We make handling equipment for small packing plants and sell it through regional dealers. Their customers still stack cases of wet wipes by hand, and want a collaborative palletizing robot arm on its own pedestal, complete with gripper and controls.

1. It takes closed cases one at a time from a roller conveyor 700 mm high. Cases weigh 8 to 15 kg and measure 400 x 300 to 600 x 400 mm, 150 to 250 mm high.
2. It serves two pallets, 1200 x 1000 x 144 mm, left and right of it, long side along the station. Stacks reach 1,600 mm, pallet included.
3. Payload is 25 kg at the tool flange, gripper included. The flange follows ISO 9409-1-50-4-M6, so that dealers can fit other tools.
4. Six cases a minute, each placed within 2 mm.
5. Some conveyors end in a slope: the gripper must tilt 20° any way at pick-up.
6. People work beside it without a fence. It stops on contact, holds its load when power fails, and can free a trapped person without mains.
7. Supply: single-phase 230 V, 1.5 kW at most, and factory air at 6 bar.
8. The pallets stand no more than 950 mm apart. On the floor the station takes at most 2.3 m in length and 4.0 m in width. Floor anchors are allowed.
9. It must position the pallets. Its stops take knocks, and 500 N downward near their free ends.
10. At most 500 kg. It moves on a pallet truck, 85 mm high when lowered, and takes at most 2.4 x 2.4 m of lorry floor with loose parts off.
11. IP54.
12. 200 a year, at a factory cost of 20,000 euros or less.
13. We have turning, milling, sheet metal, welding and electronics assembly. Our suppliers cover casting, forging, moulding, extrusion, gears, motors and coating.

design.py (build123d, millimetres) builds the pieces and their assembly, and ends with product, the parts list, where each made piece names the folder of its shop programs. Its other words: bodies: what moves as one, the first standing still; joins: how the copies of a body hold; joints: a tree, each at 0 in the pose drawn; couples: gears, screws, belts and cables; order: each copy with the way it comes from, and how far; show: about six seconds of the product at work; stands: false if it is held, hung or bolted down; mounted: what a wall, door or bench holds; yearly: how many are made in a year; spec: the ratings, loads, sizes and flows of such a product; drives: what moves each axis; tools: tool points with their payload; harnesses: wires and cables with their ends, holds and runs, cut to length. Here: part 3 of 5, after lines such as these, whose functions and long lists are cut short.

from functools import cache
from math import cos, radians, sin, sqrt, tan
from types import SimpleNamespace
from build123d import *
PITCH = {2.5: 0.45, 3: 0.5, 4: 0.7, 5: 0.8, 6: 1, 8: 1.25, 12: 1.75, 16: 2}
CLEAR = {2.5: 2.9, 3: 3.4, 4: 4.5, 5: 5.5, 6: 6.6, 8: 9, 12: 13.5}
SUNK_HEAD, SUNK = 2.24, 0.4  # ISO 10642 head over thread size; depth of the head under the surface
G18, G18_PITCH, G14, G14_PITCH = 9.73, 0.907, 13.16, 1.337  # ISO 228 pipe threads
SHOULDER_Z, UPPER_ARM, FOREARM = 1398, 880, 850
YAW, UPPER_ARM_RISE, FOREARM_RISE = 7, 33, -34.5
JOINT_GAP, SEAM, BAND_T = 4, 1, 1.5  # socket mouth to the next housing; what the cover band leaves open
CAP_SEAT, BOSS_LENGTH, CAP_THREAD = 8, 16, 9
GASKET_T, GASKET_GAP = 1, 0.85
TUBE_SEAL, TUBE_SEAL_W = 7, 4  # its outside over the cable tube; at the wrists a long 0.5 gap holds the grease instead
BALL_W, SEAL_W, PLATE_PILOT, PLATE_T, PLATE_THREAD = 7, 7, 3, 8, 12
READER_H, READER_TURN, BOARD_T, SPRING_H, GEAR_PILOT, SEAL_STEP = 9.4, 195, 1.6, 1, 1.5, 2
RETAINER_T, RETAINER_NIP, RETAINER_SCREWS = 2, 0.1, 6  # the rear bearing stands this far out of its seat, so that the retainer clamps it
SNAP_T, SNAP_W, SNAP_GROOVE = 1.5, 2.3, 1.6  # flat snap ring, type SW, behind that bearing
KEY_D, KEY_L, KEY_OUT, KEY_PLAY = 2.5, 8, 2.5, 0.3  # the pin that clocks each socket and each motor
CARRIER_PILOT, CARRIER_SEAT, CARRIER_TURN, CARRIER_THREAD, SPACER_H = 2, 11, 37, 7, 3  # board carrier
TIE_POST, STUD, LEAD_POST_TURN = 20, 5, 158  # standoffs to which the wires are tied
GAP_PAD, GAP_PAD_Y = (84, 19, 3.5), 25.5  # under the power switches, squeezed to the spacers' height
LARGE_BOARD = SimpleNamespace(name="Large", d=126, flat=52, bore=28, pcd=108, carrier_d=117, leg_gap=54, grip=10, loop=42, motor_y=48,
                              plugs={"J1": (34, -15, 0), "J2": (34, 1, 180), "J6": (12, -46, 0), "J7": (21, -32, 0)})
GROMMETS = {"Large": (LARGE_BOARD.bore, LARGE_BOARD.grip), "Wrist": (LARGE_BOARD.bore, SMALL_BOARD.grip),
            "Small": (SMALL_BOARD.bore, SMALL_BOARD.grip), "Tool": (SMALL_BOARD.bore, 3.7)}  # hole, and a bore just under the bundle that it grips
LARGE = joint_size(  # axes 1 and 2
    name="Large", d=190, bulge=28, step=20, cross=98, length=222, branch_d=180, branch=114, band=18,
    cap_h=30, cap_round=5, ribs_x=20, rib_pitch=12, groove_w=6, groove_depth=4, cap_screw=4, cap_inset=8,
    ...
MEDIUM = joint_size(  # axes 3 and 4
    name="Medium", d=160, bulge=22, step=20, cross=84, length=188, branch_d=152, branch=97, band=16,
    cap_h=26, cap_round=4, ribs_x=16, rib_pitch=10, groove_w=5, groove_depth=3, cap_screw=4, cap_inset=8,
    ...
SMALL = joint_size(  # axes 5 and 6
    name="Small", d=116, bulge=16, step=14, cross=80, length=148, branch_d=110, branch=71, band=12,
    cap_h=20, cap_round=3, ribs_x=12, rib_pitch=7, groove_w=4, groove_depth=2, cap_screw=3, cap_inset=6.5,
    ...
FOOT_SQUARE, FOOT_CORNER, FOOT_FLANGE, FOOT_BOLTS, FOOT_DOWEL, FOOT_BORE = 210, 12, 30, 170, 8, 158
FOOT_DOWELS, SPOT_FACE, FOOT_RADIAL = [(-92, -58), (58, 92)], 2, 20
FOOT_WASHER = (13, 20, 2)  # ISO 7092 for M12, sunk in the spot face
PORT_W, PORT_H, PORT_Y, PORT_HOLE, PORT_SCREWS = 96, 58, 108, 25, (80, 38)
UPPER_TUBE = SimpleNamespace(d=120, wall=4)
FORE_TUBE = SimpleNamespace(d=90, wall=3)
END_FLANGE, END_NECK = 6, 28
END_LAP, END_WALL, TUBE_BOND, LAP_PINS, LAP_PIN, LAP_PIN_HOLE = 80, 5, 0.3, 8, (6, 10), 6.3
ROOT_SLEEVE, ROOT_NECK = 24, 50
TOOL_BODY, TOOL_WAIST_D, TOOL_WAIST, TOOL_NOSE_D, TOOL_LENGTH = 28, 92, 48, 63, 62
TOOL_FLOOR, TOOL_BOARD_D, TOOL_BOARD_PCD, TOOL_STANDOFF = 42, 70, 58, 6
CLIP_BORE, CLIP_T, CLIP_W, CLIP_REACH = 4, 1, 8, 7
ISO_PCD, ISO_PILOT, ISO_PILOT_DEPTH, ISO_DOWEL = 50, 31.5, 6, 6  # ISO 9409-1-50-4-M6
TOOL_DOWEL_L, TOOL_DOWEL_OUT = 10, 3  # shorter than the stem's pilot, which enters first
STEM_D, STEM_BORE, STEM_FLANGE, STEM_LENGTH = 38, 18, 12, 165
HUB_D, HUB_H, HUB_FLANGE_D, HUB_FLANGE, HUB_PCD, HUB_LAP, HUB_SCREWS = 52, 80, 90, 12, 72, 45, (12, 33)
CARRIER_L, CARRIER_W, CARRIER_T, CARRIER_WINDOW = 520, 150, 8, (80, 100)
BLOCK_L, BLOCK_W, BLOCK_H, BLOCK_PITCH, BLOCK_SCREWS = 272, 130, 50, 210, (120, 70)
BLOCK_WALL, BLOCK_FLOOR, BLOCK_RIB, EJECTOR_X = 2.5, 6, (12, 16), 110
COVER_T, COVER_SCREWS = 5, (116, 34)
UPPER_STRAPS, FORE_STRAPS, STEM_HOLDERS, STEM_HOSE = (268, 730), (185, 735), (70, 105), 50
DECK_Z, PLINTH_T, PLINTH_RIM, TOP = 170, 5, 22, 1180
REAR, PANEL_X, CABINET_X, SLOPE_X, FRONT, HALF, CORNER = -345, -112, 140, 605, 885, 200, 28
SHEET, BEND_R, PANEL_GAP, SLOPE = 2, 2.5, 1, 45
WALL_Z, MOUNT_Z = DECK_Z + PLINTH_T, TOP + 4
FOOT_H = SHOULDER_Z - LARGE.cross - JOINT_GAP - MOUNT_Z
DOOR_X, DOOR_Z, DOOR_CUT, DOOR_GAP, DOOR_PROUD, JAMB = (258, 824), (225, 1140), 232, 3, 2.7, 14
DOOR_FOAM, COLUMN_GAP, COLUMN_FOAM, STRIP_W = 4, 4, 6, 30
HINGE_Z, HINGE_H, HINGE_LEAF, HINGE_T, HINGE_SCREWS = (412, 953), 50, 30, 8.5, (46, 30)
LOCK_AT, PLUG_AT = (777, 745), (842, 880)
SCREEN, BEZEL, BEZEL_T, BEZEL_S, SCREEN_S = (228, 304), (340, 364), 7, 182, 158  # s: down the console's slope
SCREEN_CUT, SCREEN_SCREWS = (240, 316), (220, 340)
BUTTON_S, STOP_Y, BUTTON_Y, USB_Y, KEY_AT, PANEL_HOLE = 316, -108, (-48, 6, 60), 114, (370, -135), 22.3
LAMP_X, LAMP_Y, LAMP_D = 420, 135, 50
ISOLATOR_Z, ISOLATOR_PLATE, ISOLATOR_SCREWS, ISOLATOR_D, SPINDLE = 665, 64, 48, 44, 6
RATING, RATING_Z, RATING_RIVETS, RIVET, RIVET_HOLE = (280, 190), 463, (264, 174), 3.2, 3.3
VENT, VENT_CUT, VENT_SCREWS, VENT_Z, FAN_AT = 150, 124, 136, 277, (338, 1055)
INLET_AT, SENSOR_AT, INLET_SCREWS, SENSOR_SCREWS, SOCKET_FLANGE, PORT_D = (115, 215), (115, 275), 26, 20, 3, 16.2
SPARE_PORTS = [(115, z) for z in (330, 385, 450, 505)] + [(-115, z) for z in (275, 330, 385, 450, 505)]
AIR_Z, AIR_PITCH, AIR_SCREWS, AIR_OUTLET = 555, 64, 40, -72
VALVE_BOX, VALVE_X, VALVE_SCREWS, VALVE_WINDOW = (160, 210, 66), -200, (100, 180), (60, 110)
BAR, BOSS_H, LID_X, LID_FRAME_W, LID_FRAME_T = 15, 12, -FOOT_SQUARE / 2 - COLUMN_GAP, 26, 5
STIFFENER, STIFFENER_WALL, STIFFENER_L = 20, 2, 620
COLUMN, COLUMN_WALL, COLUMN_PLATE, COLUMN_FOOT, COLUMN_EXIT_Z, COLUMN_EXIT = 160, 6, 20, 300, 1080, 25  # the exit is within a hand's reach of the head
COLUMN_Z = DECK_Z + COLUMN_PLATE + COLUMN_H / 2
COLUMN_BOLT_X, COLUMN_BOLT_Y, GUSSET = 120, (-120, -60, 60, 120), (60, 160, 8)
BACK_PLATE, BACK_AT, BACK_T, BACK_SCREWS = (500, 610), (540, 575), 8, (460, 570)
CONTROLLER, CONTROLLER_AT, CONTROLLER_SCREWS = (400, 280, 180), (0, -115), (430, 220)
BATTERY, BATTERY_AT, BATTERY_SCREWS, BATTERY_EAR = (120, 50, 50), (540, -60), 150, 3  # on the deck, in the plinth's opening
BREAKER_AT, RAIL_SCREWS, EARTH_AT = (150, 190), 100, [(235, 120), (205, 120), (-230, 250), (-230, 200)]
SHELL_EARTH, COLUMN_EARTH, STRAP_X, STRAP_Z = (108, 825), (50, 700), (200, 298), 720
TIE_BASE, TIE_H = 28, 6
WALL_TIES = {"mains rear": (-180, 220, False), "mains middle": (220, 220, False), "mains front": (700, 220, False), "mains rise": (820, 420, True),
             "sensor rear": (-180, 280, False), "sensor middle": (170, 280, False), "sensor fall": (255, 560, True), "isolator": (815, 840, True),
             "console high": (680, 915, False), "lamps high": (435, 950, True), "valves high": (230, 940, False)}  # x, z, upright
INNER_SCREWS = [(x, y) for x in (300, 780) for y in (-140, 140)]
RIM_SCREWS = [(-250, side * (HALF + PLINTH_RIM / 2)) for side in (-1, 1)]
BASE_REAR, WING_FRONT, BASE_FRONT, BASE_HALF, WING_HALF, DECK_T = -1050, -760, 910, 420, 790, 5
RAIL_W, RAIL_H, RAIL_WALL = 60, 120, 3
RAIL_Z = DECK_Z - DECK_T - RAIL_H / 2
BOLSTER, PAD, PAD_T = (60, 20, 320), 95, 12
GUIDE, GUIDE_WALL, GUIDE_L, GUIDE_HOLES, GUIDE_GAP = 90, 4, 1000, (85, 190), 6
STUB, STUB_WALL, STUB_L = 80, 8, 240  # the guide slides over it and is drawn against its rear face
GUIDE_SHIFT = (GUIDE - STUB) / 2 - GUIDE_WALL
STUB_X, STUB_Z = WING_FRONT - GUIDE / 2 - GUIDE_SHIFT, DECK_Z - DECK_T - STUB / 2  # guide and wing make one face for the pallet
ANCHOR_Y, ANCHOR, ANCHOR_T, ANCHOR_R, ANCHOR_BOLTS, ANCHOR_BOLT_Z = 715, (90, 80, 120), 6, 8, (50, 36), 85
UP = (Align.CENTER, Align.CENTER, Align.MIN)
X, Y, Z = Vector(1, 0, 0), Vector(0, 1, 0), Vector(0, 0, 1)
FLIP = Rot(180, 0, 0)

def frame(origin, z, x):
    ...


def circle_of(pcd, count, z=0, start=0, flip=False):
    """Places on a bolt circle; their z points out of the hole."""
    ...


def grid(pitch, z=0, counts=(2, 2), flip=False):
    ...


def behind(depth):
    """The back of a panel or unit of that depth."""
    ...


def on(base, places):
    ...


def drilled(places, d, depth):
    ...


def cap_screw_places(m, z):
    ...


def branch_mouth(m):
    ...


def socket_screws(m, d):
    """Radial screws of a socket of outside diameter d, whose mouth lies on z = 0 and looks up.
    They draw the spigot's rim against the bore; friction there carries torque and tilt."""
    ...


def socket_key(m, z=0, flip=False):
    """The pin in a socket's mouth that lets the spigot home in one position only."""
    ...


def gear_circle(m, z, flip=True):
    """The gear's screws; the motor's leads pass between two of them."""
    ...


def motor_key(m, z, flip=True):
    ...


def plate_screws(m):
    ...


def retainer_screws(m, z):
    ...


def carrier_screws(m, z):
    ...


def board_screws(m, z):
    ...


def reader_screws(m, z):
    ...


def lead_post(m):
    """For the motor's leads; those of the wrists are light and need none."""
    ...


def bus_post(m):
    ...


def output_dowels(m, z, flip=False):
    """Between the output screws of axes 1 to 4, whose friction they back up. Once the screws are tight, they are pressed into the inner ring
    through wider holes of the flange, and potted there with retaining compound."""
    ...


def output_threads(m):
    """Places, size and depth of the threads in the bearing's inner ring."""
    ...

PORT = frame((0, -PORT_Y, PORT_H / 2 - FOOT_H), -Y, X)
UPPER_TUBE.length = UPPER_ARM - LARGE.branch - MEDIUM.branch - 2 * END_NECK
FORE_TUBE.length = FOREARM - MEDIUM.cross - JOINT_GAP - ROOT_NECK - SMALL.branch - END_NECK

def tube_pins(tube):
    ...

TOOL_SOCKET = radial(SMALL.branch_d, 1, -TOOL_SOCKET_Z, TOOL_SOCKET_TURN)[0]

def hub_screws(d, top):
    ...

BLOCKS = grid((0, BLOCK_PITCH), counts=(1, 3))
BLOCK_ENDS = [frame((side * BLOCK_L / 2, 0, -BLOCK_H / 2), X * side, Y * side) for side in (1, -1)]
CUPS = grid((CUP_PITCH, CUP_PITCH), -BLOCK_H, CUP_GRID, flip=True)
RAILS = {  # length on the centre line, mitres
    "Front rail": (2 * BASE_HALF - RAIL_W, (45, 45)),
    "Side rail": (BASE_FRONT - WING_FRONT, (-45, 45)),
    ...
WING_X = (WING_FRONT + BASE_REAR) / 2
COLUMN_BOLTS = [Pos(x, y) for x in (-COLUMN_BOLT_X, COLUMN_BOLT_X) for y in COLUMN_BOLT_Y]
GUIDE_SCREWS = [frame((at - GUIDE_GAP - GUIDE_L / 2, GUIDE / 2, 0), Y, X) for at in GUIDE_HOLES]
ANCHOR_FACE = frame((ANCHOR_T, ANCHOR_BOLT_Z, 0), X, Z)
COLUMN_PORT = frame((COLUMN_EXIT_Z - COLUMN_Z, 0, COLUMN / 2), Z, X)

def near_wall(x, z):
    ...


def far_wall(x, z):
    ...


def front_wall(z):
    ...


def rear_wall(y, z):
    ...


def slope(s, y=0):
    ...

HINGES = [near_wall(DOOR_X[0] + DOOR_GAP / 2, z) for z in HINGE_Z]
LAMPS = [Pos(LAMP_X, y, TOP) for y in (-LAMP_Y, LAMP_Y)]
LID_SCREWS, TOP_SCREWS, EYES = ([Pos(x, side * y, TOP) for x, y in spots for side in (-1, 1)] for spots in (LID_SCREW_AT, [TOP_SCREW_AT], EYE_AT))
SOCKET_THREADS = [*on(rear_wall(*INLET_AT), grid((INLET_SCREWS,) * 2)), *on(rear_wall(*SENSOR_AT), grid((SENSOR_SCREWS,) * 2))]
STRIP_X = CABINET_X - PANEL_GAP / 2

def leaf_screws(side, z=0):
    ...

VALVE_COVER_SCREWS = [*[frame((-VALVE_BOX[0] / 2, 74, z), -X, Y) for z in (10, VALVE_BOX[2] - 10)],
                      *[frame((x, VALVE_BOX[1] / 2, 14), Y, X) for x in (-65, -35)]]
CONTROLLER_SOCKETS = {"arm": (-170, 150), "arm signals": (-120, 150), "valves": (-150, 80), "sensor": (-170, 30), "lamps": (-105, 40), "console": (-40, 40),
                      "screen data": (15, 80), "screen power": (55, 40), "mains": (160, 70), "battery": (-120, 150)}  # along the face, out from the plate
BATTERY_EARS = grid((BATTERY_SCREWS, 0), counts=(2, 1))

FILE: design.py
def make_din_rail():
    """Top-hat rail 35 x 7.5 to EN 60715."""
    with BuildPart() as piece:
        with BuildSketch(Plane.YZ):
            Polygon((-13.5, 0), (13.5, 0), (13.5, 6.5), (17.5, 6.5), (17.5, 7.5), (12.5, 7.5), (12.5, 1), (-12.5, 1), (-12.5, 7.5),
                    (-17.5, 7.5), (-17.5, 6.5), (-13.5, 6.5), align=None)
        extrude(amount=RAIL_SCREWS / 2 + 12, both=True)
        drilled(grid((RAIL_SCREWS, 0), 1, (2, 1)), CLEAR[5], 1)
    return piece.part


def make_tie_mount():
    with BuildPart() as piece:
        Box(TIE_BASE, TIE_BASE, 2, align=UP)
        Box(12, 8, TIE_H, align=UP)
        with Locations((0, 0, 2)):
            Box(6, 8, 2.2, align=UP, mode=Mode.SUBTRACT)
    return piece.part


def make_breaker():
    half = [(17.55, 7.5), (17.55, 6.45), (16.9, 6.45), (17.55, 3), (41, 3), (41, 52), (22.5, 52), (22.5, 72), (5, 72), (5, 82)]
    with BuildPart() as piece:
        with BuildSketch(Plane.YZ):
            Polygon(*half, *[(-y, z) for y, z in half[::-1]], align=None)
        extrude(amount=18, both=True)
    return piece.part


# ================================================================ parts list
SILVER, BLACK, WHITE, YELLOW = "#a9adb0 paint", "#1d1d20 paint", "#e9e9e6 paint", "#f2b705 paint"
CAST, WROUGHT, EXTRUDED, STEEL, THIN_STEEL = "aluminium A356", "aluminium 6061-T6", "aluminium 6063-T6", "mild steel S235", "steel DC01"
SCREW_NAMES = {"ISO4762": "Cap screw", "ISO7380": "Button screw", "ISO10642": "Countersunk screw", "ISO4017": "Hexagon bolt"}
PIECES = {}


def xyz(v):
    return [round(c, 5) for c in (v.position if isinstance(v, Location) else v)]


def way(place, sense=1):
    return xyz(Plane(place).z_dir * sense)


def threads(places, size, depth, male=False, pitch=None):
    return [{"male": male, "d": size, "pitch": pitch or PITCH[size], "from": xyz(place), "to": xyz(place * Pos(0, 0, -depth))} for place in places]


def made(material, finish, *names):
    for name in names:
        PIECES[name] = {"folder": name.lower().replace(" ", "_"), "material": material, "finish": finish}


def bought(name, unit, material, finish, grams, **more):
    PIECES[name] = {"bought": unit, "material": material, "finish": finish, "grams": grams, **more}


def list_module(m):
    size = m.name
    made(CAST, SILVER, f"{size} housing", f"{size} cap")
    made(WROUGHT, "aluminium", f"{size} motor can", f"{size} rear plate", f"{size} board carrier", f"{size} cable tube")
    made(WROUGHT, "dark grey anodised aluminium", f"{size} output flange")
    made("alloy steel 42CrMo4", "bright steel", f"{size} input shaft")
    made(THIN_STEEL, "zinc steel", f"{size} bearing retainer")
    made("rubber NBR", "grey rubber", f"{size} cap gasket")
    made("rubber EPDM", "#a9adb0 rubber", f"{size} cover band")
    gear = (f"strain wave reducer {m.gear}, {'cup' if m.cup else 'hat'} type, {m.ratio} to 1, {m.gear_mean} N m mean, {m.peak} peak, "
            f"with crossed roller bearing of {m.roller_kn[0]} kN dynamic and {m.roller_kn[1]} static, for {m.tilt} N m of tilt")
    for name, grams in zip(("flexspline", "circular spline", "wave generator", "crossed roller outer ring", "crossed roller inner ring"), m.grams["gear"]):
        bought(f"{size} {name}", gear, "bearing steel", "bright steel", grams)
    PIECES[f"{size} crossed roller inner ring"]["threads"] = threads(*output_threads(m))
    bearing = f"thin section bearing {m.ball_bore} x {m.ball_d} x {BALL_W}, radial, sealed, C3"
    bought(f"{size} ball bearing inner", bearing, "bearing steel", "bright steel", m.grams["ball"][0])
    bought(f"{size} ball bearing outer", bearing, "bearing steel", "bright steel", m.grams["ball"][1])
    bought(f"{size} wave spring", f"bearing preload wave spring {m.ball_d}, free height 2.5, 60 N at {SPRING_H}", "spring steel", "blackened steel", 1.5)
    bought(f"{size} snap ring", f"snap ring for shafts SW {m.ball_bore}, {SNAP_W} x {SNAP_T}", "spring steel", "blackened steel", round(m.ball_bore / 12, 1), flexible=True)
    tail = f"thin section bearing {m.tail.bore} x {m.tail.d} x {m.tail.w}, radial, sealed"
    bought(f"{size} tail bearing inner", tail, "bearing steel", "bright steel", m.grams["tail"][0])
    bought(f"{size} tail bearing outer", tail, "bearing steel", "bright steel", m.grams["tail"][1])
    motor = f"frameless torque motor {m.stator_d} x {m.stack}, bore {m.rotor_bore}, 48 V, {m.motor_nm} N m, {m.speed * m.ratio // 6} rpm"
    bought(f"{size} stator", motor, "laminated silicon steel", "copper", m.grams["stator"])
    bought(f"{size} rotor", motor, "steel ring with neodymium magnets", "nickel", m.grams["rotor"])
    brake = f"spring-applied hollow brake {m.brake_nm} N m, 48 V, {m.brake_d} x {m.brake_w}"
    bought(f"{size} brake body", brake, "steel", "blackened steel", m.grams["brake"], threads=threads(reader_screws(m, m.encoder_z), 2.5, 8))
    bought(f"{size} brake disc", brake, "steel", "grey steel", m.grams["disc"])
    bought(f"{size} motor encoder ring", f"magnetic encoder ring {m.ball_bore + 16}, absolute 17 bit", "steel", "blackened steel", m.grams["rings"][0])
    bought(f"{size} output encoder ring", f"magnetic encoder ring {m.ball_bore + 5} on a ground hub, absolute 19 bit", "steel", "blackened steel", m.grams["rings"][1])
    bought(f"{size} read head", f"dual encoder read head {m.reader_pcd + 7}, two separate channels, each 3.3 V, BiSS-C, with lead", "FR4", "green plastic", 12)
    bought(f"{size} lip seal", f"shaft seal {m.seal_bore} x {m.seal_d} x {SEAL_W}", "rubber NBR", "black rubber", m.ring_d // 6)
    if m.cup:
        bought(f"{size} tube seal", f"shaft seal {m.tube_d} x {m.tube_d + TUBE_SEAL} x {TUBE_SEAL_W}", "rubber NBR", "black rubber", 2)


for module in (LARGE, MEDIUM, SMALL):
    list_module(module)
for size, (hole_d, grip_d) in GROMMETS.items():
    bought(f"{size} bus grommet", f"split strain-relief grommet, bore {grip_d}, for a {hole_d} hole", "silicone", "black rubber", hole_d // 10)
bought("Board spacer", f"solder-on spacer for M3, 6 x {SPACER_H}", "brass", "tin", 0.5)
bought("Gap pad", f"thermal gap pad {GAP_PAD[0]} x {GAP_PAD[1]} x {GAP_PAD[2]}, 6 W/mK, insulating, adhesive on one side", "silicone", "grey rubber", 16)
POST = f"Standoff M3x{TIE_POST}"
for height in (TOOL_STANDOFF, TIE_POST):
    bought(f"Standoff M3x{height}", f"male-female hexagon standoff M3 x {height} + {STUD}", "brass", "brass", round(0.2 * height, 1),
           threads=threads([Pos()], 3, STUD, male=True) + threads([Pos(0, 0, height)], 3, 5.2))
bought("Cable clip", f"P-clip {CLIP_BORE} for M3", "PA6", "white plastic", 0.3)
PIECES["Forearm cover band"] = {**PIECES["Medium cover band"], "finish": "black rubber"}
made("rubber EPDM", "#a9adb0 rubber", "Foot band")
made("FR4", "green", "Large drive board", "Small drive board", "Tool board")
made(CAST, SILVER, "Foot")
made(THIN_STEEL, SILVER, "Port cover")
made(WROUGHT, BLACK, "Upper arm root", "Upper arm tube", "Upper arm tip", "Forearm root", "Forearm tube", "Forearm tip", "Block cover")
made(WROUGHT, "aluminium", "Tool flange", "Stem", "Stem hub", "Carrier")
made(EXTRUDED, "aluminium", "Cup block")
made("rubber NBR", "black rubber", "Block gasket", "Port gasket", "Lid gasket")
made(STEEL, BLACK, *RAILS, "Deck", "Bolster", "Foot pad", "Nut plate", "Guide stub", "Anchor bracket", "Column", "Column foot", "Column head", "Gusset")
made(STEEL, YELLOW, "Pallet guide")
made(STEEL, WHITE, "Plinth", "Lid frame", "Plate bearer", "Door stiffener", "Earth boss", "Eye boss")
made(THIN_STEEL, WHITE, "Cabinet shell", "Console", "Column shroud", "Side panel", "Side strip", "Top strip", "Shroud top", "Shroud lid", "Door jamb", "Door")
made(WROUGHT, "aluminium", "Back plate")
made("aluminium 5052-H32", "#33502f paint", "Rating plate")
PIECES["Foot nut"] = {"bought": "ISO4035 M16"}
PIECES["Foot dowel"] = {"bought": f"ISO2338 {FOOT_DOWEL}x24"}
bought("Foot washer", "small washer ISO 7092 M12, {} x {} x {}, 300 HV".format(*FOOT_WASHER), "steel", "zinc steel", 2.8)
PIECES["Tool dowel"] = {"bought": f"ISO2338 {ISO_DOWEL}x{TOOL_DOWEL_L}"}
PIECES["Key pin"] = {"bought": f"ISO2338 {KEY_D}x{KEY_L}"}
PIECES["Lap pin"] = {"bought": f"ISO2338 {LAP_PIN[0]}x{LAP_PIN[1]}", "finish": BLACK}
for module in (LARGE, MEDIUM):
    PIECES[f"{module.name} output dowel"] = {"bought": f"ISO2338 {module.dowel[0]}x{module.dowel[1]}"}
bought("Tool socket", "M8 panel socket, 4 pins, 30 V 3 A", "brass", "brass", 8, threads=threads([Pos()], 8, 9, True, 1))
# An uncovered cup leaks 5 l/min: three do no harm, while a block without its carton stays under 0.2 bar and gives no grip signal
bought("Suction cup", "carton suction cup 40 x 50, polyurethane bellows on a G1/8 nipple with a 0.8 flow restrictor, 42 N", "aluminium", "#1446c8 plastic", 20,
       threads=threads([Pos()], G18, 6, True, G18_PITCH))
bought("Ejector", "vacuum ejector G1/4, nozzle 2.0, 110 l/min, 8 mm push-in inlet, with silencer, non-return valve, release pulse and gauge port", "aluminium", "white plastic", 40,
       threads=threads([Pos()], G14, 7, True, G14_PITCH))
for link, arm_tube in (("Upper arm", UPPER_TUBE), ("Forearm", FORE_TUBE)):
    holder_unit = f"conduit clip NW26 with worm-drive band clamp {arm_tube.d}"
    bought(f"{link} strap", holder_unit, "stainless steel 304", "chrome", 60, flexible=True)
    bought(f"{link} hose holder", holder_unit, "PA6", "black plastic", 70)
bought("Stem holder", "twin hinged clip for a 38 mm tube and conduit NW26", "PA6", "black plastic", 45)
bought("Levelling foot", "levelling foot M16 x 80, base 80, 1500 kg", "steel", "zinc steel", 420, threads=threads([Pos(0, 0, 100)], 16, 77, True))
bought("Tube plug", f"ribbed plug for tube {GUIDE} x {GUIDE} x {GUIDE_WALL}", "HDPE", "black plastic", 40)
bought("Grommet", f"rubber grommet 19 x {COLUMN_EXIT}, groove {COLUMN_WALL}", "rubber EPDM", "black rubber", 4)

bought("Air grommet", f"sealing grommet for a 16 pipe in a {PANEL_HOLE} hole, groove {SHEET}, IP67", "rubber EPDM", "black rubber", 2)
bought("Door seal", f"self-adhesive soft EPDM foam strip 10 x {DOOR_FOAM}, 4 kPa", "foam", "black foam", 18)
bought("Column seal", f"self-adhesive EPDM foam strip 10 x {COLUMN_FOAM}", "foam", "black foam", 4)
for leaf, leaf_side in (("frame", -1), ("door", 1)):
    bought(f"Hinge {leaf} leaf", "cabinet hinge 60 x 50, screwed from behind, M5", "zinc", "chrome", 70,
           threads=threads([place * FLIP for place in leaf_screws(leaf_side, DOOR_PROUD * (leaf_side > 0))], 5, 6.6))
CAM_LOCK = "quarter-turn lock M22, square 8, with detent"
bought("Lock body", CAM_LOCK, "zinc", "chrome", 45, threads=threads([Pos()], 22, 18, True, 1.5))
bought("Lock insert", CAM_LOCK, "zinc", "chrome", 19, threads=threads([behind(20.8)], 6, 9))
bought("Lock cam", "cranked cam 45 for a quarter-turn lock, square 8", "steel", "zinc steel", 16)
TOUCH_PANEL = "15 inch touch panel with button strip and capped USB socket, 24 V 20 W"
bought("Panel bezel", TOUCH_PANEL, "aluminium", "#17191b paint", 3400, threads=threads(grid(SCREEN_SCREWS, flip=True), 4, 5.5))
bought("Panel glass", TOUCH_PANEL, "glass", "#9a989e plastic", 350)
bought("Glass tape", TOUCH_PANEL, "foam", "black foam", 2)
STOP_BUTTON = "mushroom emergency stop switch M22 with yellow collar, latching, 2 NC, 24 V 3 A"
bought("Stop body", STOP_BUTTON, "PA6", "#e0b020 plastic", 50, threads=threads([Pos()], 22, 20, True, 1.5))
bought("Stop head", STOP_BUTTON, "PA6", "#c8202c plastic", 15)
for button, colour in (("Start button", "#35d078 plastic"), ("Push button", "chrome")):
    bought(button, f"{button.lower()} 22 mm, momentary, 2 NO, 60 V 3 A", "stainless steel 304", colour, 35, threads=threads([Pos()], 22, 20, True, 1.5))
bought("Key switch", "panel key switch 16 mm, 3 positions, 2 poles, 60 V 3 A", "zinc", "chrome", 35, threads=threads([Pos()], 16, 12, True, 1))
LAMP = "dome signal lamp 50 mm, LED 24 V 1 W, M22"
bought("Lamp base", LAMP, "PC", "#0c3a20 plastic", 30, threads=threads([Pos()], 22, 20, True, 1.5))
bought("Lamp dome", LAMP, "PC", "#c8ffd8 plastic", 15)
bought("Mains inlet", "circular flange connector 22 mm, 4 pins, 250 V 16 A, with gasket and shrouded terminals, IP65", "zinc", "chrome", 55)
bought("Sensor socket", "circular flange socket 16 mm, 8 pins, 5 A, with gasket, IP65", "zinc", "chrome", 22)
bought("Blanking plug", "snap-in sealing plug 16, head 22, IP65", "TPE", "black plastic", 1.3)
bought("Hole plug", "snap-in hole plug 10, head 18", "TPE", "grey plastic", 0.8)
for nut_size, nut_pitch in ((22, 1.5), (16, 1)):
    bought(f"Panel nut M{nut_size}", f"panel nut M{nut_size} x {nut_pitch}", "brass", "nickel", nut_size // 4, threads=threads([Pos(0, 0, 4)], nut_size, 4, pitch=nut_pitch))
ISOLATOR = "rotary isolator switch 230 V 25 A, 2-pole, plate 64 x 64, padlockable"
bought("Isolator body", ISOLATOR, "PA6 V0", "black plastic", 140, threads=threads(grid((ISOLATOR_SCREWS, ISOLATOR_SCREWS), flip=True), 4, 6))
bought("Isolator plate", ISOLATOR, "PA6 V0", "#e0b020 plastic", 12)
bought("Isolator knob", ISOLATOR, "PA6 V0", "#96231e plastic", 25)
FILTER_FAN = "filter fan 150 x 150, 24 V 6 W, IP54"
VENT_THREADS = threads(grid((VENT_SCREWS, VENT_SCREWS), flip=True), 4, 7)
bought("Vent grille", "filter grille 150 x 150, IP54", "ABS V0", "#cfd0d4 plastic", 130, threads=VENT_THREADS)
bought("Fan grille", FILTER_FAN, "ABS V0", "#cfd0d4 plastic", 130, threads=VENT_THREADS)
bought("Fan", FILTER_FAN, "PBT-GF30 V0", "black plastic", 160)
AIR_UNIT = "air filter regulator with gauge and mist separator, G1/4, 10 bar"
bought("Air unit", AIR_UNIT, "aluminium", "grey steel", 650, threads=threads(grid((AIR_SCREWS, 0), counts=(2, 1), flip=True), 5, 9))
bought("Air knob", AIR_UNIT, "PA6", "black plastic", 40)
VALVES = "enclosed valve terminal with base gasket, three bistable solenoid valves 24 V 2 W, and a four-channel switch for three vacuum lines and the supply"
bought("Valve box", VALVES, "aluminium", BLACK, 1900, threads=threads(grid(VALVE_SCREWS, flip=True), 5, 9) + threads(VALVE_COVER_SCREWS, 4, 9))
bought("Vacuum switch", VALVES, "ABS", "white plastic", 40)
bought("Controller", "robot controller 230 V 1500 W: computer, two-channel safety board with two CAN ports, two contactors and two safe outputs, I/O, "
       "48 V supply with electronic fuse (18 A, 65 A for 2 s) and drives held to 24 A, 24 V supply, braking resistor, trickle charger", "steel", "#3a3d42 paint", 14000)
bought("Release battery", "NiMH battery pack 48 V 0.8 Ah, cased, with 2 A fuse, thermal switch and lead", "ABS V0", "black plastic", 620)
bought("Earth lock washer", "serrated lock washer DIN 6798 A 5.3", "spring steel", "zinc steel", 0.4)
PIECES["Earth screw"] = {"bought": "ISO4762 M5x10"}
bought("Blind rivet", f"blind rivet {RIVET} x 8, dome, aluminium, grip 3.5 to 5", "aluminium", "aluminium", 0.4, set=True)
bought("Tie mount", "self-adhesive base 28 x 28 for cable ties", "PA6", "white plastic", 2)
bought("Din rail", "top-hat rail 35 x 7.5", "steel", "zinc steel", 45)
bought("Breaker", "circuit breaker 2-pole C10, 230 V, with rail clip", "PA6 V0", "white plastic", 220)

# ================================================================ layout: places, bodies, joins and order
PLACES, TIE_MOUNTS, EARTHS, JOINS, JOINTS, COUPLES, DRIVES = {}, {}, {}, [], [], [], []
BODIES = {"pedestal": []}


def put(piece, body, *places):
    """Notes where copies of a piece stand, and gives their names."""
    known = PLACES.setdefault(piece, [])
    names = [f"{piece}-{len(known) + k + 1}" for k in range(len(places))]
    known.extend(places)
    BODIES.setdefault(body, []).extend(names)
    return names


def last(piece):
    return f"{piece}-{len(PLACES[piece])}"


def join(piece, other, how):
    JOINS.append([last(piece), last(other), how])


def step(copies, source, travel=60):
    return {"put": copies, "from": xyz(source), "travel": travel}


def fit(piece, body, place, sense=1, travel=60):
    return step(put(piece, body, place), way(place, sense), travel)


def aside(name, steps, source, travel):
    return [{"group": name, "steps": steps}, step([f"@{name}"], source, travel)]


def screwed(standard, size, length, body, places):
    """Steps that drive screws in, one for each direction."""
    piece, by_way = f"{SCREW_NAMES[standard]} M{size}x{length}", {}
    PIECES[piece] = {"bought": f"{standard} M{size}x{length}"}
    for place in places:
        seat = place * Pos(0, 0, -SUNK * (standard == "ISO10642"))
        by_way.setdefault(tuple(way(place)), []).extend(put(piece, body, seat))
    return [step(copies, source, length + 2) for source, copies in by_way.items()]


def tie_mount(name, place, surface, upright=False):
    """A base for a cable tie; the bundle runs along its x."""
    place = place * Rot(0, 0, 90 * upright)
    sticking = fit("Tie mount", "pedestal", place)
    TIE_MOUNTS[name] = (last("Tie mount"), place)
    join("Tie mount", surface, "glue")
    return sticking


def earth_screw(name, body, place):
    """A screw of its own for one earth wire, on a serrated washer that bites through the coat."""
    steps = [fit("Earth lock washer", body, place), fit("Earth screw", body, place * Pos(0, 0, 1))]
    EARTHS[name] = (last("Earth screw"), place * Pos(0, 0, 1))
    return steps


def pressed(piece, body, place, other, sense=1):
    """A pin pushed into a hole of the copy named."""
    pushing = fit(piece, body, place, sense, 25)
    JOINS.append([last(piece), other, "press"])
    return pushing


def key_socket(m, body, socket, piece):
    return pressed("Key pin", body, socket * socket_key(m, KEY_OUT - KEY_L)[0], last(piece))


def socket_joint(m, body, socket, d, band, length=None):
    """Radial screws through a socket into the spigot, tightened crosswise, and the band that is stretched over them."""
    return [*screwed("ISO10642", m.screw, length or m.radial_length, body, on(socket, socket_screws(m, d))),
            {"put": put(band, body, socket), "in_place": "opened"}]  # a closed rubber ring that waits behind the seat and is slid on


def joint_module(name, m, case, out, case_body, out_body, parent, grommet):
    """One joint, built on the bench. case and out are the frames of its housing and of its output."""
    size, rotor = m.name, f"{name} rotor"
    back, front, far = way(case), way(case, -1), m.length
    standing, turning = ("circular spline", "flexspline") if m.cup else ("flexspline", "circular spline")
    part = lambda kind, body, place=case: put(f"{size} {kind}", body, place)
    bond = lambda kind, other, how: join(f"{size} {kind}", f"{size} {other}", how)
    bearing = lambda z: part("ball bearing inner", rotor, case * Pos(0, 0, z)) + part("ball bearing outer", case_body, case * Pos(0, 0, z))
    shaft = [{"put": part("input shaft", rotor)}, step(part("rotor", rotor), back, far), step(bearing(m.floor_z - BALL_W), front, 80)]
    bond("ball bearing inner", "input shaft", "press")
    plate = [{"put": part("rear plate", case_body)}, step(bearing(m.fixed_z), front, 20), step(part("bearing retainer", case_body), front, 20),
             *screwed("ISO7380", 3, 8, case_body, on(case, retainer_screws(m, m.fixed_z - RETAINER_T)))]
    bond("ball bearing inner", "input shaft", "press")
    if m.cup:
        shaft.append(step(part("tube seal", rotor), front))
        bond("tube seal", "input shaft", "press")
    # The plate goes on by its bearing's inner ring. That, brake hub, encoder ring and wave generator are pressed on while the shaft's other end stands on the press
    motor = [{"put": part("motor can", case_body)}, pressed("Key pin", case_body, case * motor_key(m, m.ledge_z + KEY_OUT - KEY_L, False)[0], last(f"{size} motor can")),
             step(part("wave spring", case_body), back, 100), step(part("stator", case_body), back, 80),
             *aside(f"{name} shaft", shaft, back, far), *aside(f"{name} plate", plate, back, 80),
             *screwed("ISO4762", m.plate_screw, 16, case_body, on(case, plate_screws(m))), step(part("snap ring", rotor), back),
             step(part("brake body", case_body) + part("brake disc", rotor), back, 100),
             *screwed("ISO4762", m.plate_screw, m.brake_length, case_body, on(case, circle_of(m.brake_pcd, 3, m.encoder_z))),
             step(part("motor encoder ring", rotor), back), step(part("wave generator", rotor), front)]
    lead_posts = [fit(POST, case_body, place) for place in on(case, lead_post(m))]
    flange = [{"put": part("output flange", out_body, out)}, step(part("cable tube", out_body, out), back)]
    drive = [{"put": put(f"{m.board.name} drive board", case_body, case * Pos(0, 0, m.board_z))}]
    for place in on(case, board_screws(m, m.board_z)):
        drive.append(fit("Board spacer", case_body, place, -1, 10))
        join("Board spacer", f"{m.board.name} drive board", "solder")
    tail = case * Pos(0, 0, m.tail_z)
    steps = [{"put": part("housing", case_body)}, key_socket(m, case_body, case * branch_mouth(m), f"{size} housing"),
             *aside(f"{name} motor", motor + lead_posts, front, far),
             step(part(standing, case_body) + part("crossed roller outer ring", case_body) + part("crossed roller inner ring", out_body, out)
                  + part(turning, out_body, out), front, 80),
             *screwed("ISO4762", m.screw, m.gear_length, case_body, on(case, gear_circle(m, m.ring_z))),
             step(part("lip seal", case_body), front), *aside(f"{name} flange", flange, front, far),
             *screwed("ISO4762", m.screw, m.output_length, out_body, on(out, circle_of(m.inner_pcd, m.gear_screws, m.dish_z, flip=True)))]
    if m.dowel:
        for place in on(out, output_dowels(m, m.dish_z)):
            steps.append(pressed(f"{size} output dowel", out_body, place, last(f"{size} crossed roller inner ring"), -1))
            join(f"{size} output dowel", f"{size} output flange", "glue")
    steps += [step(part("output encoder ring", out_body, out), back, 80), step(part("read head", case_body), back, 80),
              *screwed("ISO4762", 2.5, 16, case_body, on(case, reader_screws(m, m.encoder_z + READER_H))),
              step(part("tail bearing inner", out_body, tail) + part("tail bearing outer", case_body, tail), back, 80),
              step(part("board carrier", case_body), back, 100),
              *screwed("ISO4762", 3, 16, case_body, on(case, carrier_screws(m, m.rim_z + CARRIER_SEAT))), fit(POST, case_body, case * bus_post(m))]
    if m.board is LARGE_BOARD:
        steps.append(fit("Gap pad", case_body, case * Pos(0, GAP_PAD_Y, m.carrier_top)))
        join("Gap pad", f"{size} board carrier", "glue")
    steps += [*aside(f"{name} drive", drive, back, 60), *screwed("ISO4762", 3, 10, case_body, on(case, board_screws(m, m.board_z + BOARD_T)))]
    for kind, other, how in (("rotor", "input shaft", "glue"), ("stator", "motor can", "glue"), ("wave generator", "input shaft", "press"),
                             ("brake disc", "input shaft", "press"), ("lip seal", "housing", "press"), ("cable tube", "output flange", "press"),
                             ("motor encoder ring", "input shaft", "press"), ("output encoder ring", "cable tube", "press"),
                             ("tail bearing inner", "output encoder ring", "press"), ("snap ring", "input shaft", "snap")):
        bond(kind, other, how)
    lid = case * Pos(0, 0, m.length + GASKET_GAP)
    closing = [fit(f"{grommet} bus grommet", case_body, case * Pos(0, 0, m.board_z)),
               fit(f"{size} cap gasket", case_body, case * Pos(0, 0, m.length)), fit(f"{size} cap", case_body, lid),
               *screwed("ISO4762", m.cap_screw, 16, case_body, on(lid, cap_screw_places(m, CAP_SEAT)))]
    sense = 1 if parent == case_body else -1  # at axes 1 and 2 the housing turns and the output stands
    line = {"type": "hinge", "at": xyz(case * Pos(0, 0, m.ring_z + m.ring_w / 2)), "axis": back}
    JOINTS.append({"name": name, "on": parent, "moves": out_body if sense > 0 else case_body, **line, "range": RANGES[name]})
    JOINTS.append({"name": rotor, "on": case_body, "moves": rotor, **line, "at": xyz(case * Pos(0, 0, m.floor_z - BALL_W / 2))})
    COUPLES.append({"follows": rotor, "drive": name, "ratio": sense * (-m.ratio if m.cup else m.ratio + 1), "unit": True,
                    "between": [last(f"{size} wave generator"), last(f"{size} {turning if sense > 0 else standing}")]})
    DRIVES.append({"joint": name, "by": [last(f"{size} stator"), last(f"{size} rotor")], "rated": m.rated, "peak": m.peak, "speed": m.speed, "brake": True})
    return SimpleNamespace(name=name, m=m, case=case, out=out, socket=case * branch_mouth(m), steps=steps, closing=closing,
                           board=last(f"{m.board.name} drive board"), board_screw=steps[-1]["put"][-1], grommet=closing[0]["put"][0],
                           bus_post=last(POST), lead_posts=[post["put"][0] for post in lead_posts], motor=f"@{name} motor",
                           **{kind.replace(" ", "_"): last(f"{size} {kind}") for kind in ("stator", "brake body", "read head", "board carrier")})


def build_base():
    inner, steps = RAIL_W / 2, [{"put": put("Deck", "pedestal", Pos(0, 0, DECK_Z))}]
    rails = [("Front rail", frame((BASE_FRONT - inner, 0, RAIL_Z), Z, -Y)), ("Rear rail", frame((BASE_REAR + inner, 0, RAIL_Z), Z, Y))]
    for side in (1, -1):
        rails += [("Side rail", frame(((BASE_FRONT + WING_FRONT) / 2 - inner, side * (BASE_HALF - inner), RAIL_Z), Z * side, X)),
                  ("Wing rail", frame((WING_FRONT - inner, side * ((WING_HALF + BASE_HALF) / 2 - inner), RAIL_Z), Z * -side, Y * side)),
                  ("Wing end", frame((WING_X, side * (WING_HALF - inner), RAIL_Z), Z * side, X)),
                  ("Cross rail", frame((side * (COLUMN_BOLT_X + BOLSTER[0] / 2 + inner), 0, RAIL_Z), Z, Y)),
                  ("Rear tie", Pos(WING_X, side * (BASE_HALF - inner), RAIL_Z))]
    rails += [("Column tie", Pos(0, side * (BOLSTER[2] / 2 + inner), RAIL_Z)) for side in (1, -1)]
    for piece, place in [("Bolster", Pos(x, 0, DECK_Z - DECK_T - BOLSTER[1] / 2)) for x in (-COLUMN_BOLT_X, COLUMN_BOLT_X)] + rails:
        steps.append(step(put(piece, "pedestal", place), -Z, 150))
        join(piece, "Deck", "weld")
        if piece == "Rear rail":  # its nut plates go in while the ends are open
            for side in (1, -1):
                steps.append(step(put("Nut plate", "pedestal", frame((BASE_REAR + RAIL_WALL, side * ANCHOR_Y, ANCHOR_BOLT_Z), -X, Y)), Y * side, 130))
                join("Nut plate", piece, "weld")
    for k in (1, 2):  # every mitre and butt is welded all round, and the outer seams are ground smooth
        seams = [("Front rail-1", f"Side rail-{k}"), (f"Side rail-{k}", f"Wing rail-{k}"), (f"Wing rail-{k}", f"Wing end-{k}"), (f"Wing end-{k}", "Rear rail-1"),
                 (f"Rear tie-{k}", f"Wing rail-{k}"), (f"Rear tie-{k}", "Rear rail-1"), (f"Bolster-{k}", f"Cross rail-{3 - k}")]
        for n in (1, 2):
            seams += [(f"Cross rail-{k}", f"Side rail-{n}"), (f"Column tie-{k}", f"Cross rail-{n}"), (f"Bolster-{k}", f"Column tie-{n}")]
        JOINS.extend([*seam, "weld"] for seam in seams)
    reach, pad_z = RAIL_W + 12, RAIL_Z - RAIL_H / 2
    corners = [(BASE_FRONT - reach, BASE_HALF - reach, ("Front rail-1", "Side rail-1")), (BASE_REAR + reach, WING_HALF - reach, ("Rear rail-1", "Wing end-1")),
               (BASE_REAR + reach, reach - WING_HALF, ("Rear rail-1", "Wing end-2")), (BASE_FRONT - reach, reach - BASE_HALF, ("Front rail-1", "Side rail-2"))]
    for k, (x, y, above) in enumerate(corners):
        steps.append(fit("Foot pad", "pedestal", Pos(x, y, pad_z) * Rot(0, 0, 90 * k), -1))
        JOINS.extend([last("Foot pad"), rail, "weld"] for rail in above)
    for k, (x, y, _) in enumerate(corners):
        foot = [{"put": put("Levelling foot", "pedestal", Pos(x, y))}, fit("Foot nut", "pedestal", Pos(x, y, pad_z - PAD_T - 8), travel=90)]
        steps += aside(f"levelling foot {k + 1}", foot, -Z, 100)
    for side in (1, -1):
        stub = frame((STUB_X, side * (WING_HALF + STUB_L / 2), STUB_Z), Z * side, Y * side)
        tube = stub * Pos(GUIDE_GAP + (GUIDE_L - STUB_L) / 2, -GUIDE_SHIFT, 0)
        bracket = frame((BASE_REAR, side * ANCHOR_Y, 0), Y, -X)
        steps += [step(put("Guide stub", "pedestal", stub), Y * side), step(put("Pallet guide", "pedestal", tube), Y * side, STUB_L),
                  *screwed("ISO7380", 8, 12, "pedestal", on(tube, GUIDE_SCREWS)), fit("Tube plug", "pedestal", tube * frame(X * GUIDE_L / 2, X, Y)),
                  step(put("Anchor bracket", "pedestal", bracket), -X),
                  *screwed("ISO4017", 8, 20, "pedestal", on(bracket * ANCHOR_FACE, grid(ANCHOR_BOLTS)))]
        JOINS.append([last("Guide stub"), f"Wing end-{len(PLACES['Guide stub'])}", "weld"])
        join("Tube plug", "Pallet guide", "press")
    column = [{"put": put("Column foot", "pedestal", Pos(0, 0, DECK_Z + COLUMN_PLATE))},
              step(put("Column", "pedestal", COLUMN_AT), Z)]
    join("Column", "Column foot", "weld")
    for turn in range(0, 360, 90):
        column.append(step(put("Gusset", "pedestal", Rot(0, 0, turn) * frame((COLUMN / 2, 0, DECK_Z + COLUMN_PLATE), -Y, X)), X.rotate(Axis.Z, turn), 80))
        join("Gusset", "Column", "weld")
        join("Gusset", "Column foot", "weld")
    column.append(fit("Column head", "pedestal", Pos(0, 0, MOUNT_Z)))
    join("Column head", "Column", "weld")
    boss = frame((COLUMN / 2 + BOSS_H, *COLUMN_EARTH), X, Y)
    column.append(fit("Earth boss", "pedestal", boss))
    join("Earth boss", "Column", "weld")
    steps += [*aside("column", column, Z, 60), *screwed("ISO4762", 12, 45, "pedestal", on(Pos(0, 0, DECK_Z + COLUMN_PLATE), COLUMN_BOLTS)),
              *earth_screw("column", "pedestal", boss), fit("Grommet", "pedestal", COLUMN_AT * COLUMN_PORT),
              *[tie_mount(name, COLUMN_AT * COLUMN_PORT * Pos(-drop, 0, 0), "Column") for name, drop in (("column high", 110), ("column", 290))]]
    for at in FOOT_DOWELS:
        steps.append(fit("Foot dowel", "pedestal", Pos(*at, MOUNT_Z - 14)))
        join("Foot dowel", "Column head", "press")
    return steps


def reached(steps, at, by_door=False):
    """The same steps inside the pedestal: pieces come through the doorway or, in the rear bay, through the nearer of its open ends."""
    ways = []
    for inner in steps:
        clear = Vector(*inner["from"]) * 100
        onward = [(DOORWAY - at - clear).project_to_plane(Plane.XZ), Y * -3 * HALF] if by_door or at.X > CABINET_X else [Z * (TOP if at.Z > DOORWAY.Z else -TOP)]
        ways.append({"put": inner["put"], "path": [xyz(move) for move in (clear, *onward)]})
    return ways


def through_panel(pieces, place, nut, panel=SHEET):
    """A unit pushed into its hole, and its nut from behind."""
    return [step([name for piece in pieces for name in put(piece, "pedestal", place)], way(place)),
            *reached([fit(f"Panel nut M{nut}", "pedestal", place * behind(panel))], place.position)]


def from_behind(pieces, place, size, length, pattern):
    """A unit laid on a panel and screwed from inside."""
    return [step([name for piece in pieces for name in put(piece, "pedestal", place)], way(place), 70),
            *reached(screwed("ISO4762", size, length, "pedestal", [place * at * behind(SHEET) for at in pattern]), place.position)]


def build_pedestal():
    body = [{"put": put("Cabinet shell", "pedestal", Pos())}]

    def weld(piece, place, source, other, travel=40):
        body.append(step(put(piece, "pedestal", place), source, travel))
        join(piece, other, "weld")

    seam, bosses = STRIP_X, {"shell": far_wall(*SHELL_EARTH), "jamb": near_wall(STRAP_X[0], STRAP_Z)}
    weld("Earth boss", bosses["jamb"] * behind(SHEET + BOSS_H), Y, "Cabinet shell")
    weld("Door jamb", Pos(), Y, "Cabinet shell")
    for z in (-BACK_SCREWS[1] / 2, BACK_SCREWS[1] / 2):
        weld("Plate bearer", BACK * Pos(0, z, -BACK_T - BAR / 2), -Y, "Cabinet shell")
    weld("Console", Pos(), Z, "Cabinet shell")
    for eye in EYES:
        weld("Eye boss", eye * Pos(0, 0, -SHEET), -Z, "Console")
    weld("Plinth", Pos(0, 0, WALL_Z), -Z, "Cabinet shell")
    weld("Column shroud", Pos(), Z, "Plinth")
    for wall in (near_wall, far_wall):
        strip = wall(seam, (TOP - SHEET + WALL_Z) / 2) * Pos(0, 0, -SHEET)
        weld("Side strip", strip, -X, "Cabinet shell")
        panel = wall((CABINET_X - PANEL_GAP + PANEL_X) / 2, (TOP - SHEET + WALL_Z) / 2)
        weld("Side panel", panel, way(panel), "Column shroud")
        join("Side panel", "Plinth", "weld")
        join("Side panel", "Side strip", "weld")
    weld("Earth boss", bosses["shell"] * behind(SHEET + BOSS_H), Z, "Side panel", TOP - SHELL_EARTH[1] + BAR)
    weld("Top strip", Pos(seam, 0, TOP - SHEET), -X, "Console")
    weld("Lid frame", Pos(), Z, "Column shroud")
    weld("Shroud top", Pos(), Z, "Top strip")
    join("Shroud top", "Lid frame", "weld")
    JOINS.extend([last("Shroud top"), f"Side panel-{k}", "weld"] for k in (1, 2))
    # The rear bay is fitted out on the bench, through the plinth's opening; later its sockets and plugs come out from outside
    body += [*screwed("ISO7380", 4, 6, "pedestal", TOP_SCREWS), fit("Air grommet", "pedestal", rear_wall(AIR_OUTLET, AIR_Z)),
             *from_behind(["Air unit", "Air knob"], rear_wall(0, AIR_Z), 5, 10, grid((AIR_SCREWS, 0), counts=(2, 1))),
             fit("Mains inlet", "pedestal", rear_wall(*INLET_AT)), fit("Sensor socket", "pedestal", rear_wall(*SENSOR_AT)),
             *screwed("ISO7380", 3, 6, "pedestal", [place * Pos(0, 0, SOCKET_FLANGE) for place in SOCKET_THREADS])]
    for at in SPARE_PORTS:
        body.append(fit("Blanking plug", "pedestal", rear_wall(*at)))
        join("Blanking plug", "Column shroud", "snap")
    for name, (x, z, upright) in WALL_TIES.items():
        body += reached([tie_mount(name, far_wall(x, z) * behind(SHEET), "Cabinet shell" if x > CABINET_X else "Column shroud", upright)], Vector(x, HALF, z))
    for name, place, surface in (("roof", Pos(LAMP_X + 30, 0, TOP), "Console"), ("air", rear_wall(AIR_OUTLET + 30, AIR_Z + 260), "Column shroud")):
        body += reached([tie_mount(name, place * behind(SHEET), surface, True)], place.position)
    steps = [*aside("cabinet", body, Z, 1100), *screwed("ISO7380", 8, 12, "pedestal", EYES), fit("Column seal", "pedestal", Pos()),
             *[s for name, place in bosses.items() for s in reached(earth_screw(name, "pedestal", place * behind(SHEET + BOSS_H)), place.position, True)],
             *[s for at in INNER_SCREWS for s in reached(screwed("ISO4762", 5, 10, "pedestal", [Pos(*at, WALL_Z)]), Vector(*at, WALL_Z))],
             *screwed("ISO7380", 5, 10, "pedestal", [Pos(*at, WALL_Z) for at in RIM_SCREWS]),
             *from_behind(["Panel bezel", "Glass tape", "Panel glass"], slope(SCREEN_S), 4, 6, grid(SCREEN_SCREWS)),
             *through_panel(["Stop body", "Stop head"], slope(BUTTON_S, STOP_Y) * Pos(0, 0, BEZEL_T), 22, SHEET + BEZEL_T),
             *[s for piece, y in zip(("Start button", "Push button", "Push button"), BUTTON_Y)
               for s in through_panel([piece], slope(BUTTON_S, y) * Pos(0, 0, BEZEL_T), 22, SHEET + BEZEL_T)],
             *through_panel(["Key switch"], slope(*KEY_AT), 16),
             *from_behind(["Isolator body", "Isolator plate", "Isolator knob"], front_wall(ISOLATOR_Z), 4, 6, grid((ISOLATOR_SCREWS, ISOLATOR_SCREWS))),
             *from_behind(["Vent grille"], front_wall(VENT_Z), 4, 8, grid((VENT_SCREWS, VENT_SCREWS))),
             *from_behind(["Fan grille", "Fan"], far_wall(*FAN_AT), 4, 8, grid((VENT_SCREWS, VENT_SCREWS))),
             fit("Rating plate", "pedestal", front_wall(RATING_Z)),
             step(put("Blind rivet", "pedestal", *on(front_wall(RATING_Z), grid(RATING_RIVETS, SHEET))), X, 12), fit("Hole plug", "pedestal", near_wall(*PLUG_AT))]
    JOINS.extend([rivet, "Cabinet shell-1", "stake"] for rivet in steps[-2]["put"])
    join("Column seal", "Column head", "glue")
    join("Glass tape", "Panel bezel", "glue")
    join("Panel glass", "Glass tape", "glue")
    # Knobs, stop head, buttons and key move inside their bought units; they are drawn fixed
    join("Air knob", "Air unit", "press")
    join("Isolator knob", "Isolator body", "press")
    join("Hole plug", "Cabinet shell", "snap")
    controls = [{"put": put("Back plate", "pedestal", BACK)}, fit("Controller", "pedestal", BACK * Pos(*CONTROLLER_AT)),
                *screwed("ISO4762", 5, 10, "pedestal", on(BACK * Pos(*CONTROLLER_AT), grid(CONTROLLER_SCREWS, SHEET))),
                fit("Din rail", "pedestal", BACK * Pos(*BREAKER_AT)),
                *screwed("ISO7380", 5, 8, "pedestal", on(BACK * Pos(*BREAKER_AT), grid((RAIL_SCREWS, 0), 1, (2, 1)))),
                step(put("Breaker", "pedestal", BACK * Pos(*BREAKER_AT)), X, 130)]
    join("Breaker", "Din rail", "clamp")
    for name, socket in (("valves low", "valves"), ("lamps low", "lamps"), ("console low", "console"), ("screen data",) * 2, ("screen power",) * 2):
        controls.append(tie_mount(name, BACK * Pos(CONTROLLER_SOCKETS[socket][0], 220, 0), "Back plate", True))
    for name, at in zip(("mains", "controller", "to shell", "to column"), EARTH_AT):
        controls += earth_screw(name, "pedestal", BACK * Pos(*at))
    battery = [fit("Release battery", "pedestal", BATTERY_PLACE), *screwed("ISO4762", 5, 10, "pedestal", on(BATTERY_PLACE * Pos(0, 0, BATTERY_EAR), BATTERY_EARS))]
    return [*steps, *reached(battery, BATTERY_PLACE.position), *aside("controls", controls, -Y, 450), *screwed("ISO4762", 5, 16, "pedestal", on(BACK, grid(BACK_SCREWS)))]


def close_pedestal():
    lid = [{"put": put("Shroud lid", "pedestal", LID)}, step(put("Valve box", "pedestal", VALVES_AT) + put("Vacuum switch", "pedestal", VALVES_AT), Z),
           *screwed("ISO7380", 4, 6, "pedestal", on(VALVES_AT, VALVE_COVER_SCREWS)),
           *screwed("ISO4762", 5, 10, "pedestal", on(VALVES_AT, grid(VALVE_SCREWS, -SHEET, flip=True)))]
    return [fit("Lid gasket", "pedestal", Pos(), travel=5), {"group": "lid", "steps": lid}, {"put": ["@lid"], "path": [[0, 0, 3.5], [-18, 0, 0], [0, 0, 60]]},
            step(put("Earth lock washer", "pedestal", *on(LID, LID_SCREWS)), Z),
            *screwed("ISO7380", 5, 10, "pedestal", on(LID * Pos(0, 0, 1), LID_SCREWS))]


def hang_door():
    lock = near_wall(*LOCK_AT) * Pos(0, 0, DOOR_PROUD)
    leaf, fixing = [{"put": put("Door", "door", Pos())}], []
    for x in (DOOR_X[0] + 70, DOOR_X[1] - 110):
        leaf.append(step(put("Door stiffener", "door", frame((x, SHEET + STIFFENER / 2 - HALF - DOOR_PROUD, DOOR_Z[0] + 60 + STIFFENER_L / 2), Y, Z)), Y))
        join("Door stiffener", "Door", "weld")
    boss = near_wall(STRAP_X[1], STRAP_Z) * behind(SHEET + BOSS_H - DOOR_PROUD)
    leaf += [fit("Earth boss", "door", boss), *earth_screw("door", "door", boss)]
    join("Earth boss", "Door", "weld")
    leaf += [step(put("Lock body", "door", lock) + put("Lock insert", "cam", lock), -Y, 80),
             fit("Panel nut M22", "door", lock * behind(SHEET)), fit("Lock cam", "cam", lock, -1),
             *screwed("ISO7380", 6, 8, "cam", [lock * behind(21)])]
    for hinge in HINGES:
        leaf += [step(put("Hinge door leaf", "door", hinge) + put("Hinge frame leaf", "pedestal", hinge), -Y),
                 *screwed("ISO7380", 5, 8, "door", [hinge * at * FLIP for at in leaf_screws(1, DOOR_PROUD - SHEET)])]
        fixing += screwed("ISO7380", 5, 8, "pedestal", [hinge * at * FLIP for at in leaf_screws(-1, -SHEET)])
    seal = step(put("Door seal", "pedestal", Pos()), -Y)
    join("Door seal", "Door jamb", "glue")
    JOINTS.append({"name": "door", "type": "hinge", "on": "pedestal", "moves": "door", "at": xyz(HINGES[1] * Pos(0, 0, HINGE_T + 2)),
                   "axis": [0, 0, -1], "range": [0, 180], "after": {"door lock": 90}, "holds_by": "hand"})  # it swings free, without a stay
    JOINTS.append({"name": "door lock", "type": "hinge", "on": "door", "moves": "cam", "at": xyz(lock), "axis": way(lock), "range": [0, 90],
                   "holds_by": ["Lock body-1", "Lock insert-1"]})  # detent and end stops lie undrawn in the lock
    hooked = {"put": ["@door"], "turn": {"at": [DOOR_X[1] - JAMB, 2 * SHEET - HALF, 0], "axis": [0, 0, 1], "angle": 2},  # the cam goes behind the jamb first
              "path": [[-18, 0, 0], [0, -80, 0]]}
    return [seal, {"group": "door", "steps": leaf}, hooked, *fixing]  # the fitter has the door open for the hinge screws and the earth wire


def link(name, body, size, root, tube, tip, source):
    """A link tube with its two ends, anodised, bonded in a jig with toughened two-part epoxy, and pinned before that sets."""
    steps = [{"put": put(f"{name} tube", body, tube)}, step(put(f"{name} root", body, root), -source, END_LAP + 20),
             step(put(f"{name} tip", body, tip), source, END_LAP + 20)]
    join(f"{name} root", f"{name} tube", "glue")
    join(f"{name} tip", f"{name} tube", "glue")
    for k, place in enumerate(on(tube, tube_pins(size))):
        steps.append(pressed("Lap pin", body, place * Pos(0, 0, -LAP_PIN[1] - 0.1), last(f"{name} {'root' if k < LAP_PINS else 'tip'}")))
        join("Lap pin", f"{name} tube", "glue")
    if name == "Forearm":
        steps.append(key_socket(MEDIUM, body, root, "Forearm root"))
    return aside(f"{name.lower()} link", steps, source, 60)

def build_arm():
    out_steps = lambda joint, source: aside(f"{joint.name} joint", joint.steps, source, 60)
    band = lambda joint, body: socket_joint(joint.m, body, joint.socket, joint.m.branch_d, f"{joint.m.name} cover band")
    floor = TOOL * Pos(0, 0, -TOOL_FLOOR)
    *screws, post = on(floor, circle_of(TOOL_BOARD_PCD, 3, TOOL_STANDOFF + BOARD_T, 30))
    tool = [{"put": put("Tool flange", "tool", TOOL)}, key_socket(SMALL, "tool", TOOL, "Tool flange"), fit("Tool socket", "tool", TOOL * TOOL_SOCKET),
            step(put(f"Standoff M3x{TOOL_STANDOFF}", "tool", *on(floor, circle_of(TOOL_BOARD_PCD, 3, 0, 30))), Z),
            fit("Tool board", "tool", floor * Pos(0, 0, TOOL_STANDOFF)), fit(POST, "tool", post), fit("Cable clip", "tool", post * Pos(0, 0, TIE_POST)),
            *screwed("ISO4762", 3, 6, "tool", [*screws, post * Pos(0, 0, TIE_POST + 2 * CLIP_T)])]
    seats = on(FOOT, grid((FOOT_BOLTS, FOOT_BOLTS), FOOT_FLANGE - FOOT_H - SPOT_FACE))
    return [fit("Foot", "pedestal", FOOT), step(put("Foot washer", "pedestal", *seats), Z),
            *screwed("ISO4762", 12, 45, "pedestal", [seat * Pos(0, 0, FOOT_WASHER[2]) for seat in seats]),
            key_socket(LARGE, "pedestal", FOOT, "Foot"),
            *out_steps(J1, Z), *socket_joint(LARGE, "pedestal", FOOT, LARGE.d, "Foot band", FOOT_RADIAL),
            fit("Port gasket", "pedestal", FOOT * PORT), fit("Port cover", "pedestal", FOOT * PORT * Pos(0, 0, GASKET_GAP)),
            *screwed("ISO7380", 4, 10, "pedestal", on(FOOT * PORT, grid(PORT_SCREWS, GASKET_GAP + SHEET))),
            *out_steps(J2, SIDE), *band(J1, "shoulder"),
            *link("Upper arm", "upper arm", UPPER_TUBE, J2.socket, J2.socket * Pos(0, 0, END_NECK), J3.socket, UPPER), *band(J2, "upper arm"),
            *out_steps(J3, UPPER), *band(J3, "upper arm"),
            *out_steps(J4, -SIDE), *band(J4, "elbow"),
            *link("Forearm", "forearm", FORE_TUBE, ROOT, frame(ROOT.position + FORE * ROOT_NECK, FORE, SIDE), J5.socket, FORE),
            *socket_joint(MEDIUM, "forearm", ROOT, MEDIUM.branch_d, "Forearm cover band"),
            *out_steps(J5, FORE), *band(J5, "forearm"),
            *out_steps(J6, SIDE), *band(J6, "wrist"),
            *aside("tool flange", tool, -Z, 60), *socket_joint(SMALL, "tool", TOOL, SMALL.branch_d, "Small cover band")]


def build_gripper():
    steps = [fit("Tool dowel", "tool", FLANGE * Pos(ISO_PCD / 2, 0, -TOOL_DOWEL_OUT), -1), fit("Stem", "tool", FLANGE, -1),
             *screwed("ISO4762", 6, 20, "tool", on(FLANGE, circle_of(ISO_PCD, 4, -STEM_FLANGE, 45, flip=True)))]
    join("Tool dowel", "Tool flange", "press")
    for place in STEM_CLIPS:
        steps.append(fit("Stem holder", "tool", place, -1, STEM_LENGTH))
        join("Stem holder", "Stem", "clamp")  # drawn shut, without its hinge and latch
    hub = CARRIER * Pos(0, 0, CARRIER_T)
    head = [{"put": put("Carrier", "tool", CARRIER)}, fit("Stem hub", "tool", hub),
            *screwed("ISO10642", 6, 20, "tool", on(CARRIER, circle_of(HUB_PCD, 4, 0, 45, flip=True)))]
    for k, block in enumerate(on(CARRIER, BLOCKS)):
        bar = [{"put": put("Cup block", "tool", block)}, step(put("Suction cup", "tool", *on(block, CUPS)), -Z, 10),
               fit("Ejector", "tool", block * Pos(EJECTOR_X, 0, 0))]
        for end in on(block, BLOCK_ENDS):
            bar += [fit("Block gasket", "tool", end), fit("Block cover", "tool", end * Pos(0, 0, GASKET_GAP)),
                    *screwed("ISO7380", 4, 16, "tool", on(end, grid(COVER_SCREWS, GASKET_GAP + COVER_T)))]
        head += [*aside(f"block {k + 1}", bar, -Z, 120), *screwed("ISO4762", 6, 16, "tool", on(block, grid(BLOCK_SCREWS, CARRIER_T)))]
    return [*steps, *aside("gripper", head, -Z, 60), *screwed("ISO10642", 6, 16, "tool", on(hub, hub_screws(HUB_D, HUB_H)))]


def strap_on_holders():
    steps = []
    for name, body, places in (("Upper arm", "upper arm", UPPER_HOLDERS), ("Forearm", "forearm", FORE_HOLDERS)):
        for place in places:
            steps += [{"put": put(f"{name} strap", body, place), "in_place": "wound"}, step(put(f"{name} hose holder", body, place), Plane(place).x_dir)]
            join(f"{name} strap", f"{name} tube", "clamp")  # drawn tight, its worm as a block
    return steps


REACH = (-X).rotate(Axis.Z, YAW)
SIDE = Z.cross(REACH)
UPPER, FORE = (REACH * cos(radians(rise)) + Z * sin(radians(rise)) for rise in (UPPER_ARM_RISE, FOREARM_RISE))
CENTRE_1 = Z * SHOULDER_Z
CENTRE_2 = CENTRE_1 + SIDE * (LARGE.branch + JOINT_GAP + LARGE.cross)
CENTRE_3 = CENTRE_2 + UPPER * UPPER_ARM
CENTRE_4 = CENTRE_3 - SIDE * (MEDIUM.cross + JOINT_GAP + MEDIUM.branch)
CENTRE_5 = CENTRE_4 + FORE * FOREARM
CENTRE_6 = CENTRE_5 + SIDE * (SMALL.cross + JOINT_GAP + SMALL.branch)
OVER_GAP = Pos(0, 0, JOINT_GAP)
FOOT = Pos(0, 0, MOUNT_Z + FOOT_H)
ROOT = frame(CENTRE_4 + FORE * (MEDIUM.cross + JOINT_GAP), -FORE, SIDE)
TOOL = frame(CENTRE_6 - Z * (SMALL.cross + JOINT_GAP), Z, REACH)
FLANGE = TOOL * Pos(0, 0, -TOOL_LENGTH)
CARRIER = FLANGE * Pos(0, 0, HUB_LAP - STEM_LENGTH - HUB_H - CARRIER_T)
UPPER_HOLDERS = [frame(CENTRE_2 + UPPER * at, UPPER, UPPER.cross(SIDE)) for at in UPPER_STRAPS]
FORE_HOLDERS = [frame(CENTRE_4 + FORE * at, FORE, FORE.cross(SIDE)) for at in FORE_STRAPS]
STEM_CLIPS = [FLANGE * Pos(0, 0, -at) * Rot(0, 0, 60) for at in STEM_HOLDERS]
COLUMN_AT = frame((0, 0, COLUMN_Z), X, Z)
BACK = frame((BACK_AT[0], HALF - SHEET - BAR - BACK_T, BACK_AT[1]), -Y, X)
BATTERY_PLACE = Pos(*BATTERY_AT, DECK_Z)
DOORWAY = Vector(sum(DOOR_X) / 2, 0, sum(DOOR_Z) / 2)
LID = Pos(0, 0, GASKET_GAP)
VALVES_AT = LID * Pos(VALVE_X, 0, TOP)
# The controller's monitored limits on this station, from the pose as drawn. The joints have no stops and the bare arm turns +-360 (elbow +-160);
# here the pedestal, the gripper and the strapped-on hose set the limits, which serve the conveyor and every layer of both pallets
RANGES = {"base": [-180, 180], "shoulder": [-120, 60], "elbow": [-67, 92], "forearm roll": [-90, 90], "wrist pitch": [-60, 90], "flange roll": [-150, 210]}

ORDER = [*build_base(), *build_pedestal()]
BENCH_FITTED, CABINET_FITTED = TIE_MOUNTS["air"][0], ORDER[-1]["put"][-1]
ORDER += [s for lamp in LAMPS for s in through_panel(["Lamp base", "Lamp dome"], lamp, 22)]  # wired above their holes, then dropped in
J1 = joint_module("base", LARGE, frame(CENTRE_1 - Z * LARGE.cross, Z, SIDE), FOOT * OVER_GAP, "shoulder", "pedestal", "pedestal", "Large")
J2 = joint_module("shoulder", LARGE, frame(CENTRE_2 - SIDE * LARGE.cross, SIDE, UPPER), J1.socket * OVER_GAP, "upper arm", "shoulder", "shoulder", "Large")
CASE_4 = frame(CENTRE_4 + FORE * MEDIUM.cross, -FORE, SIDE)
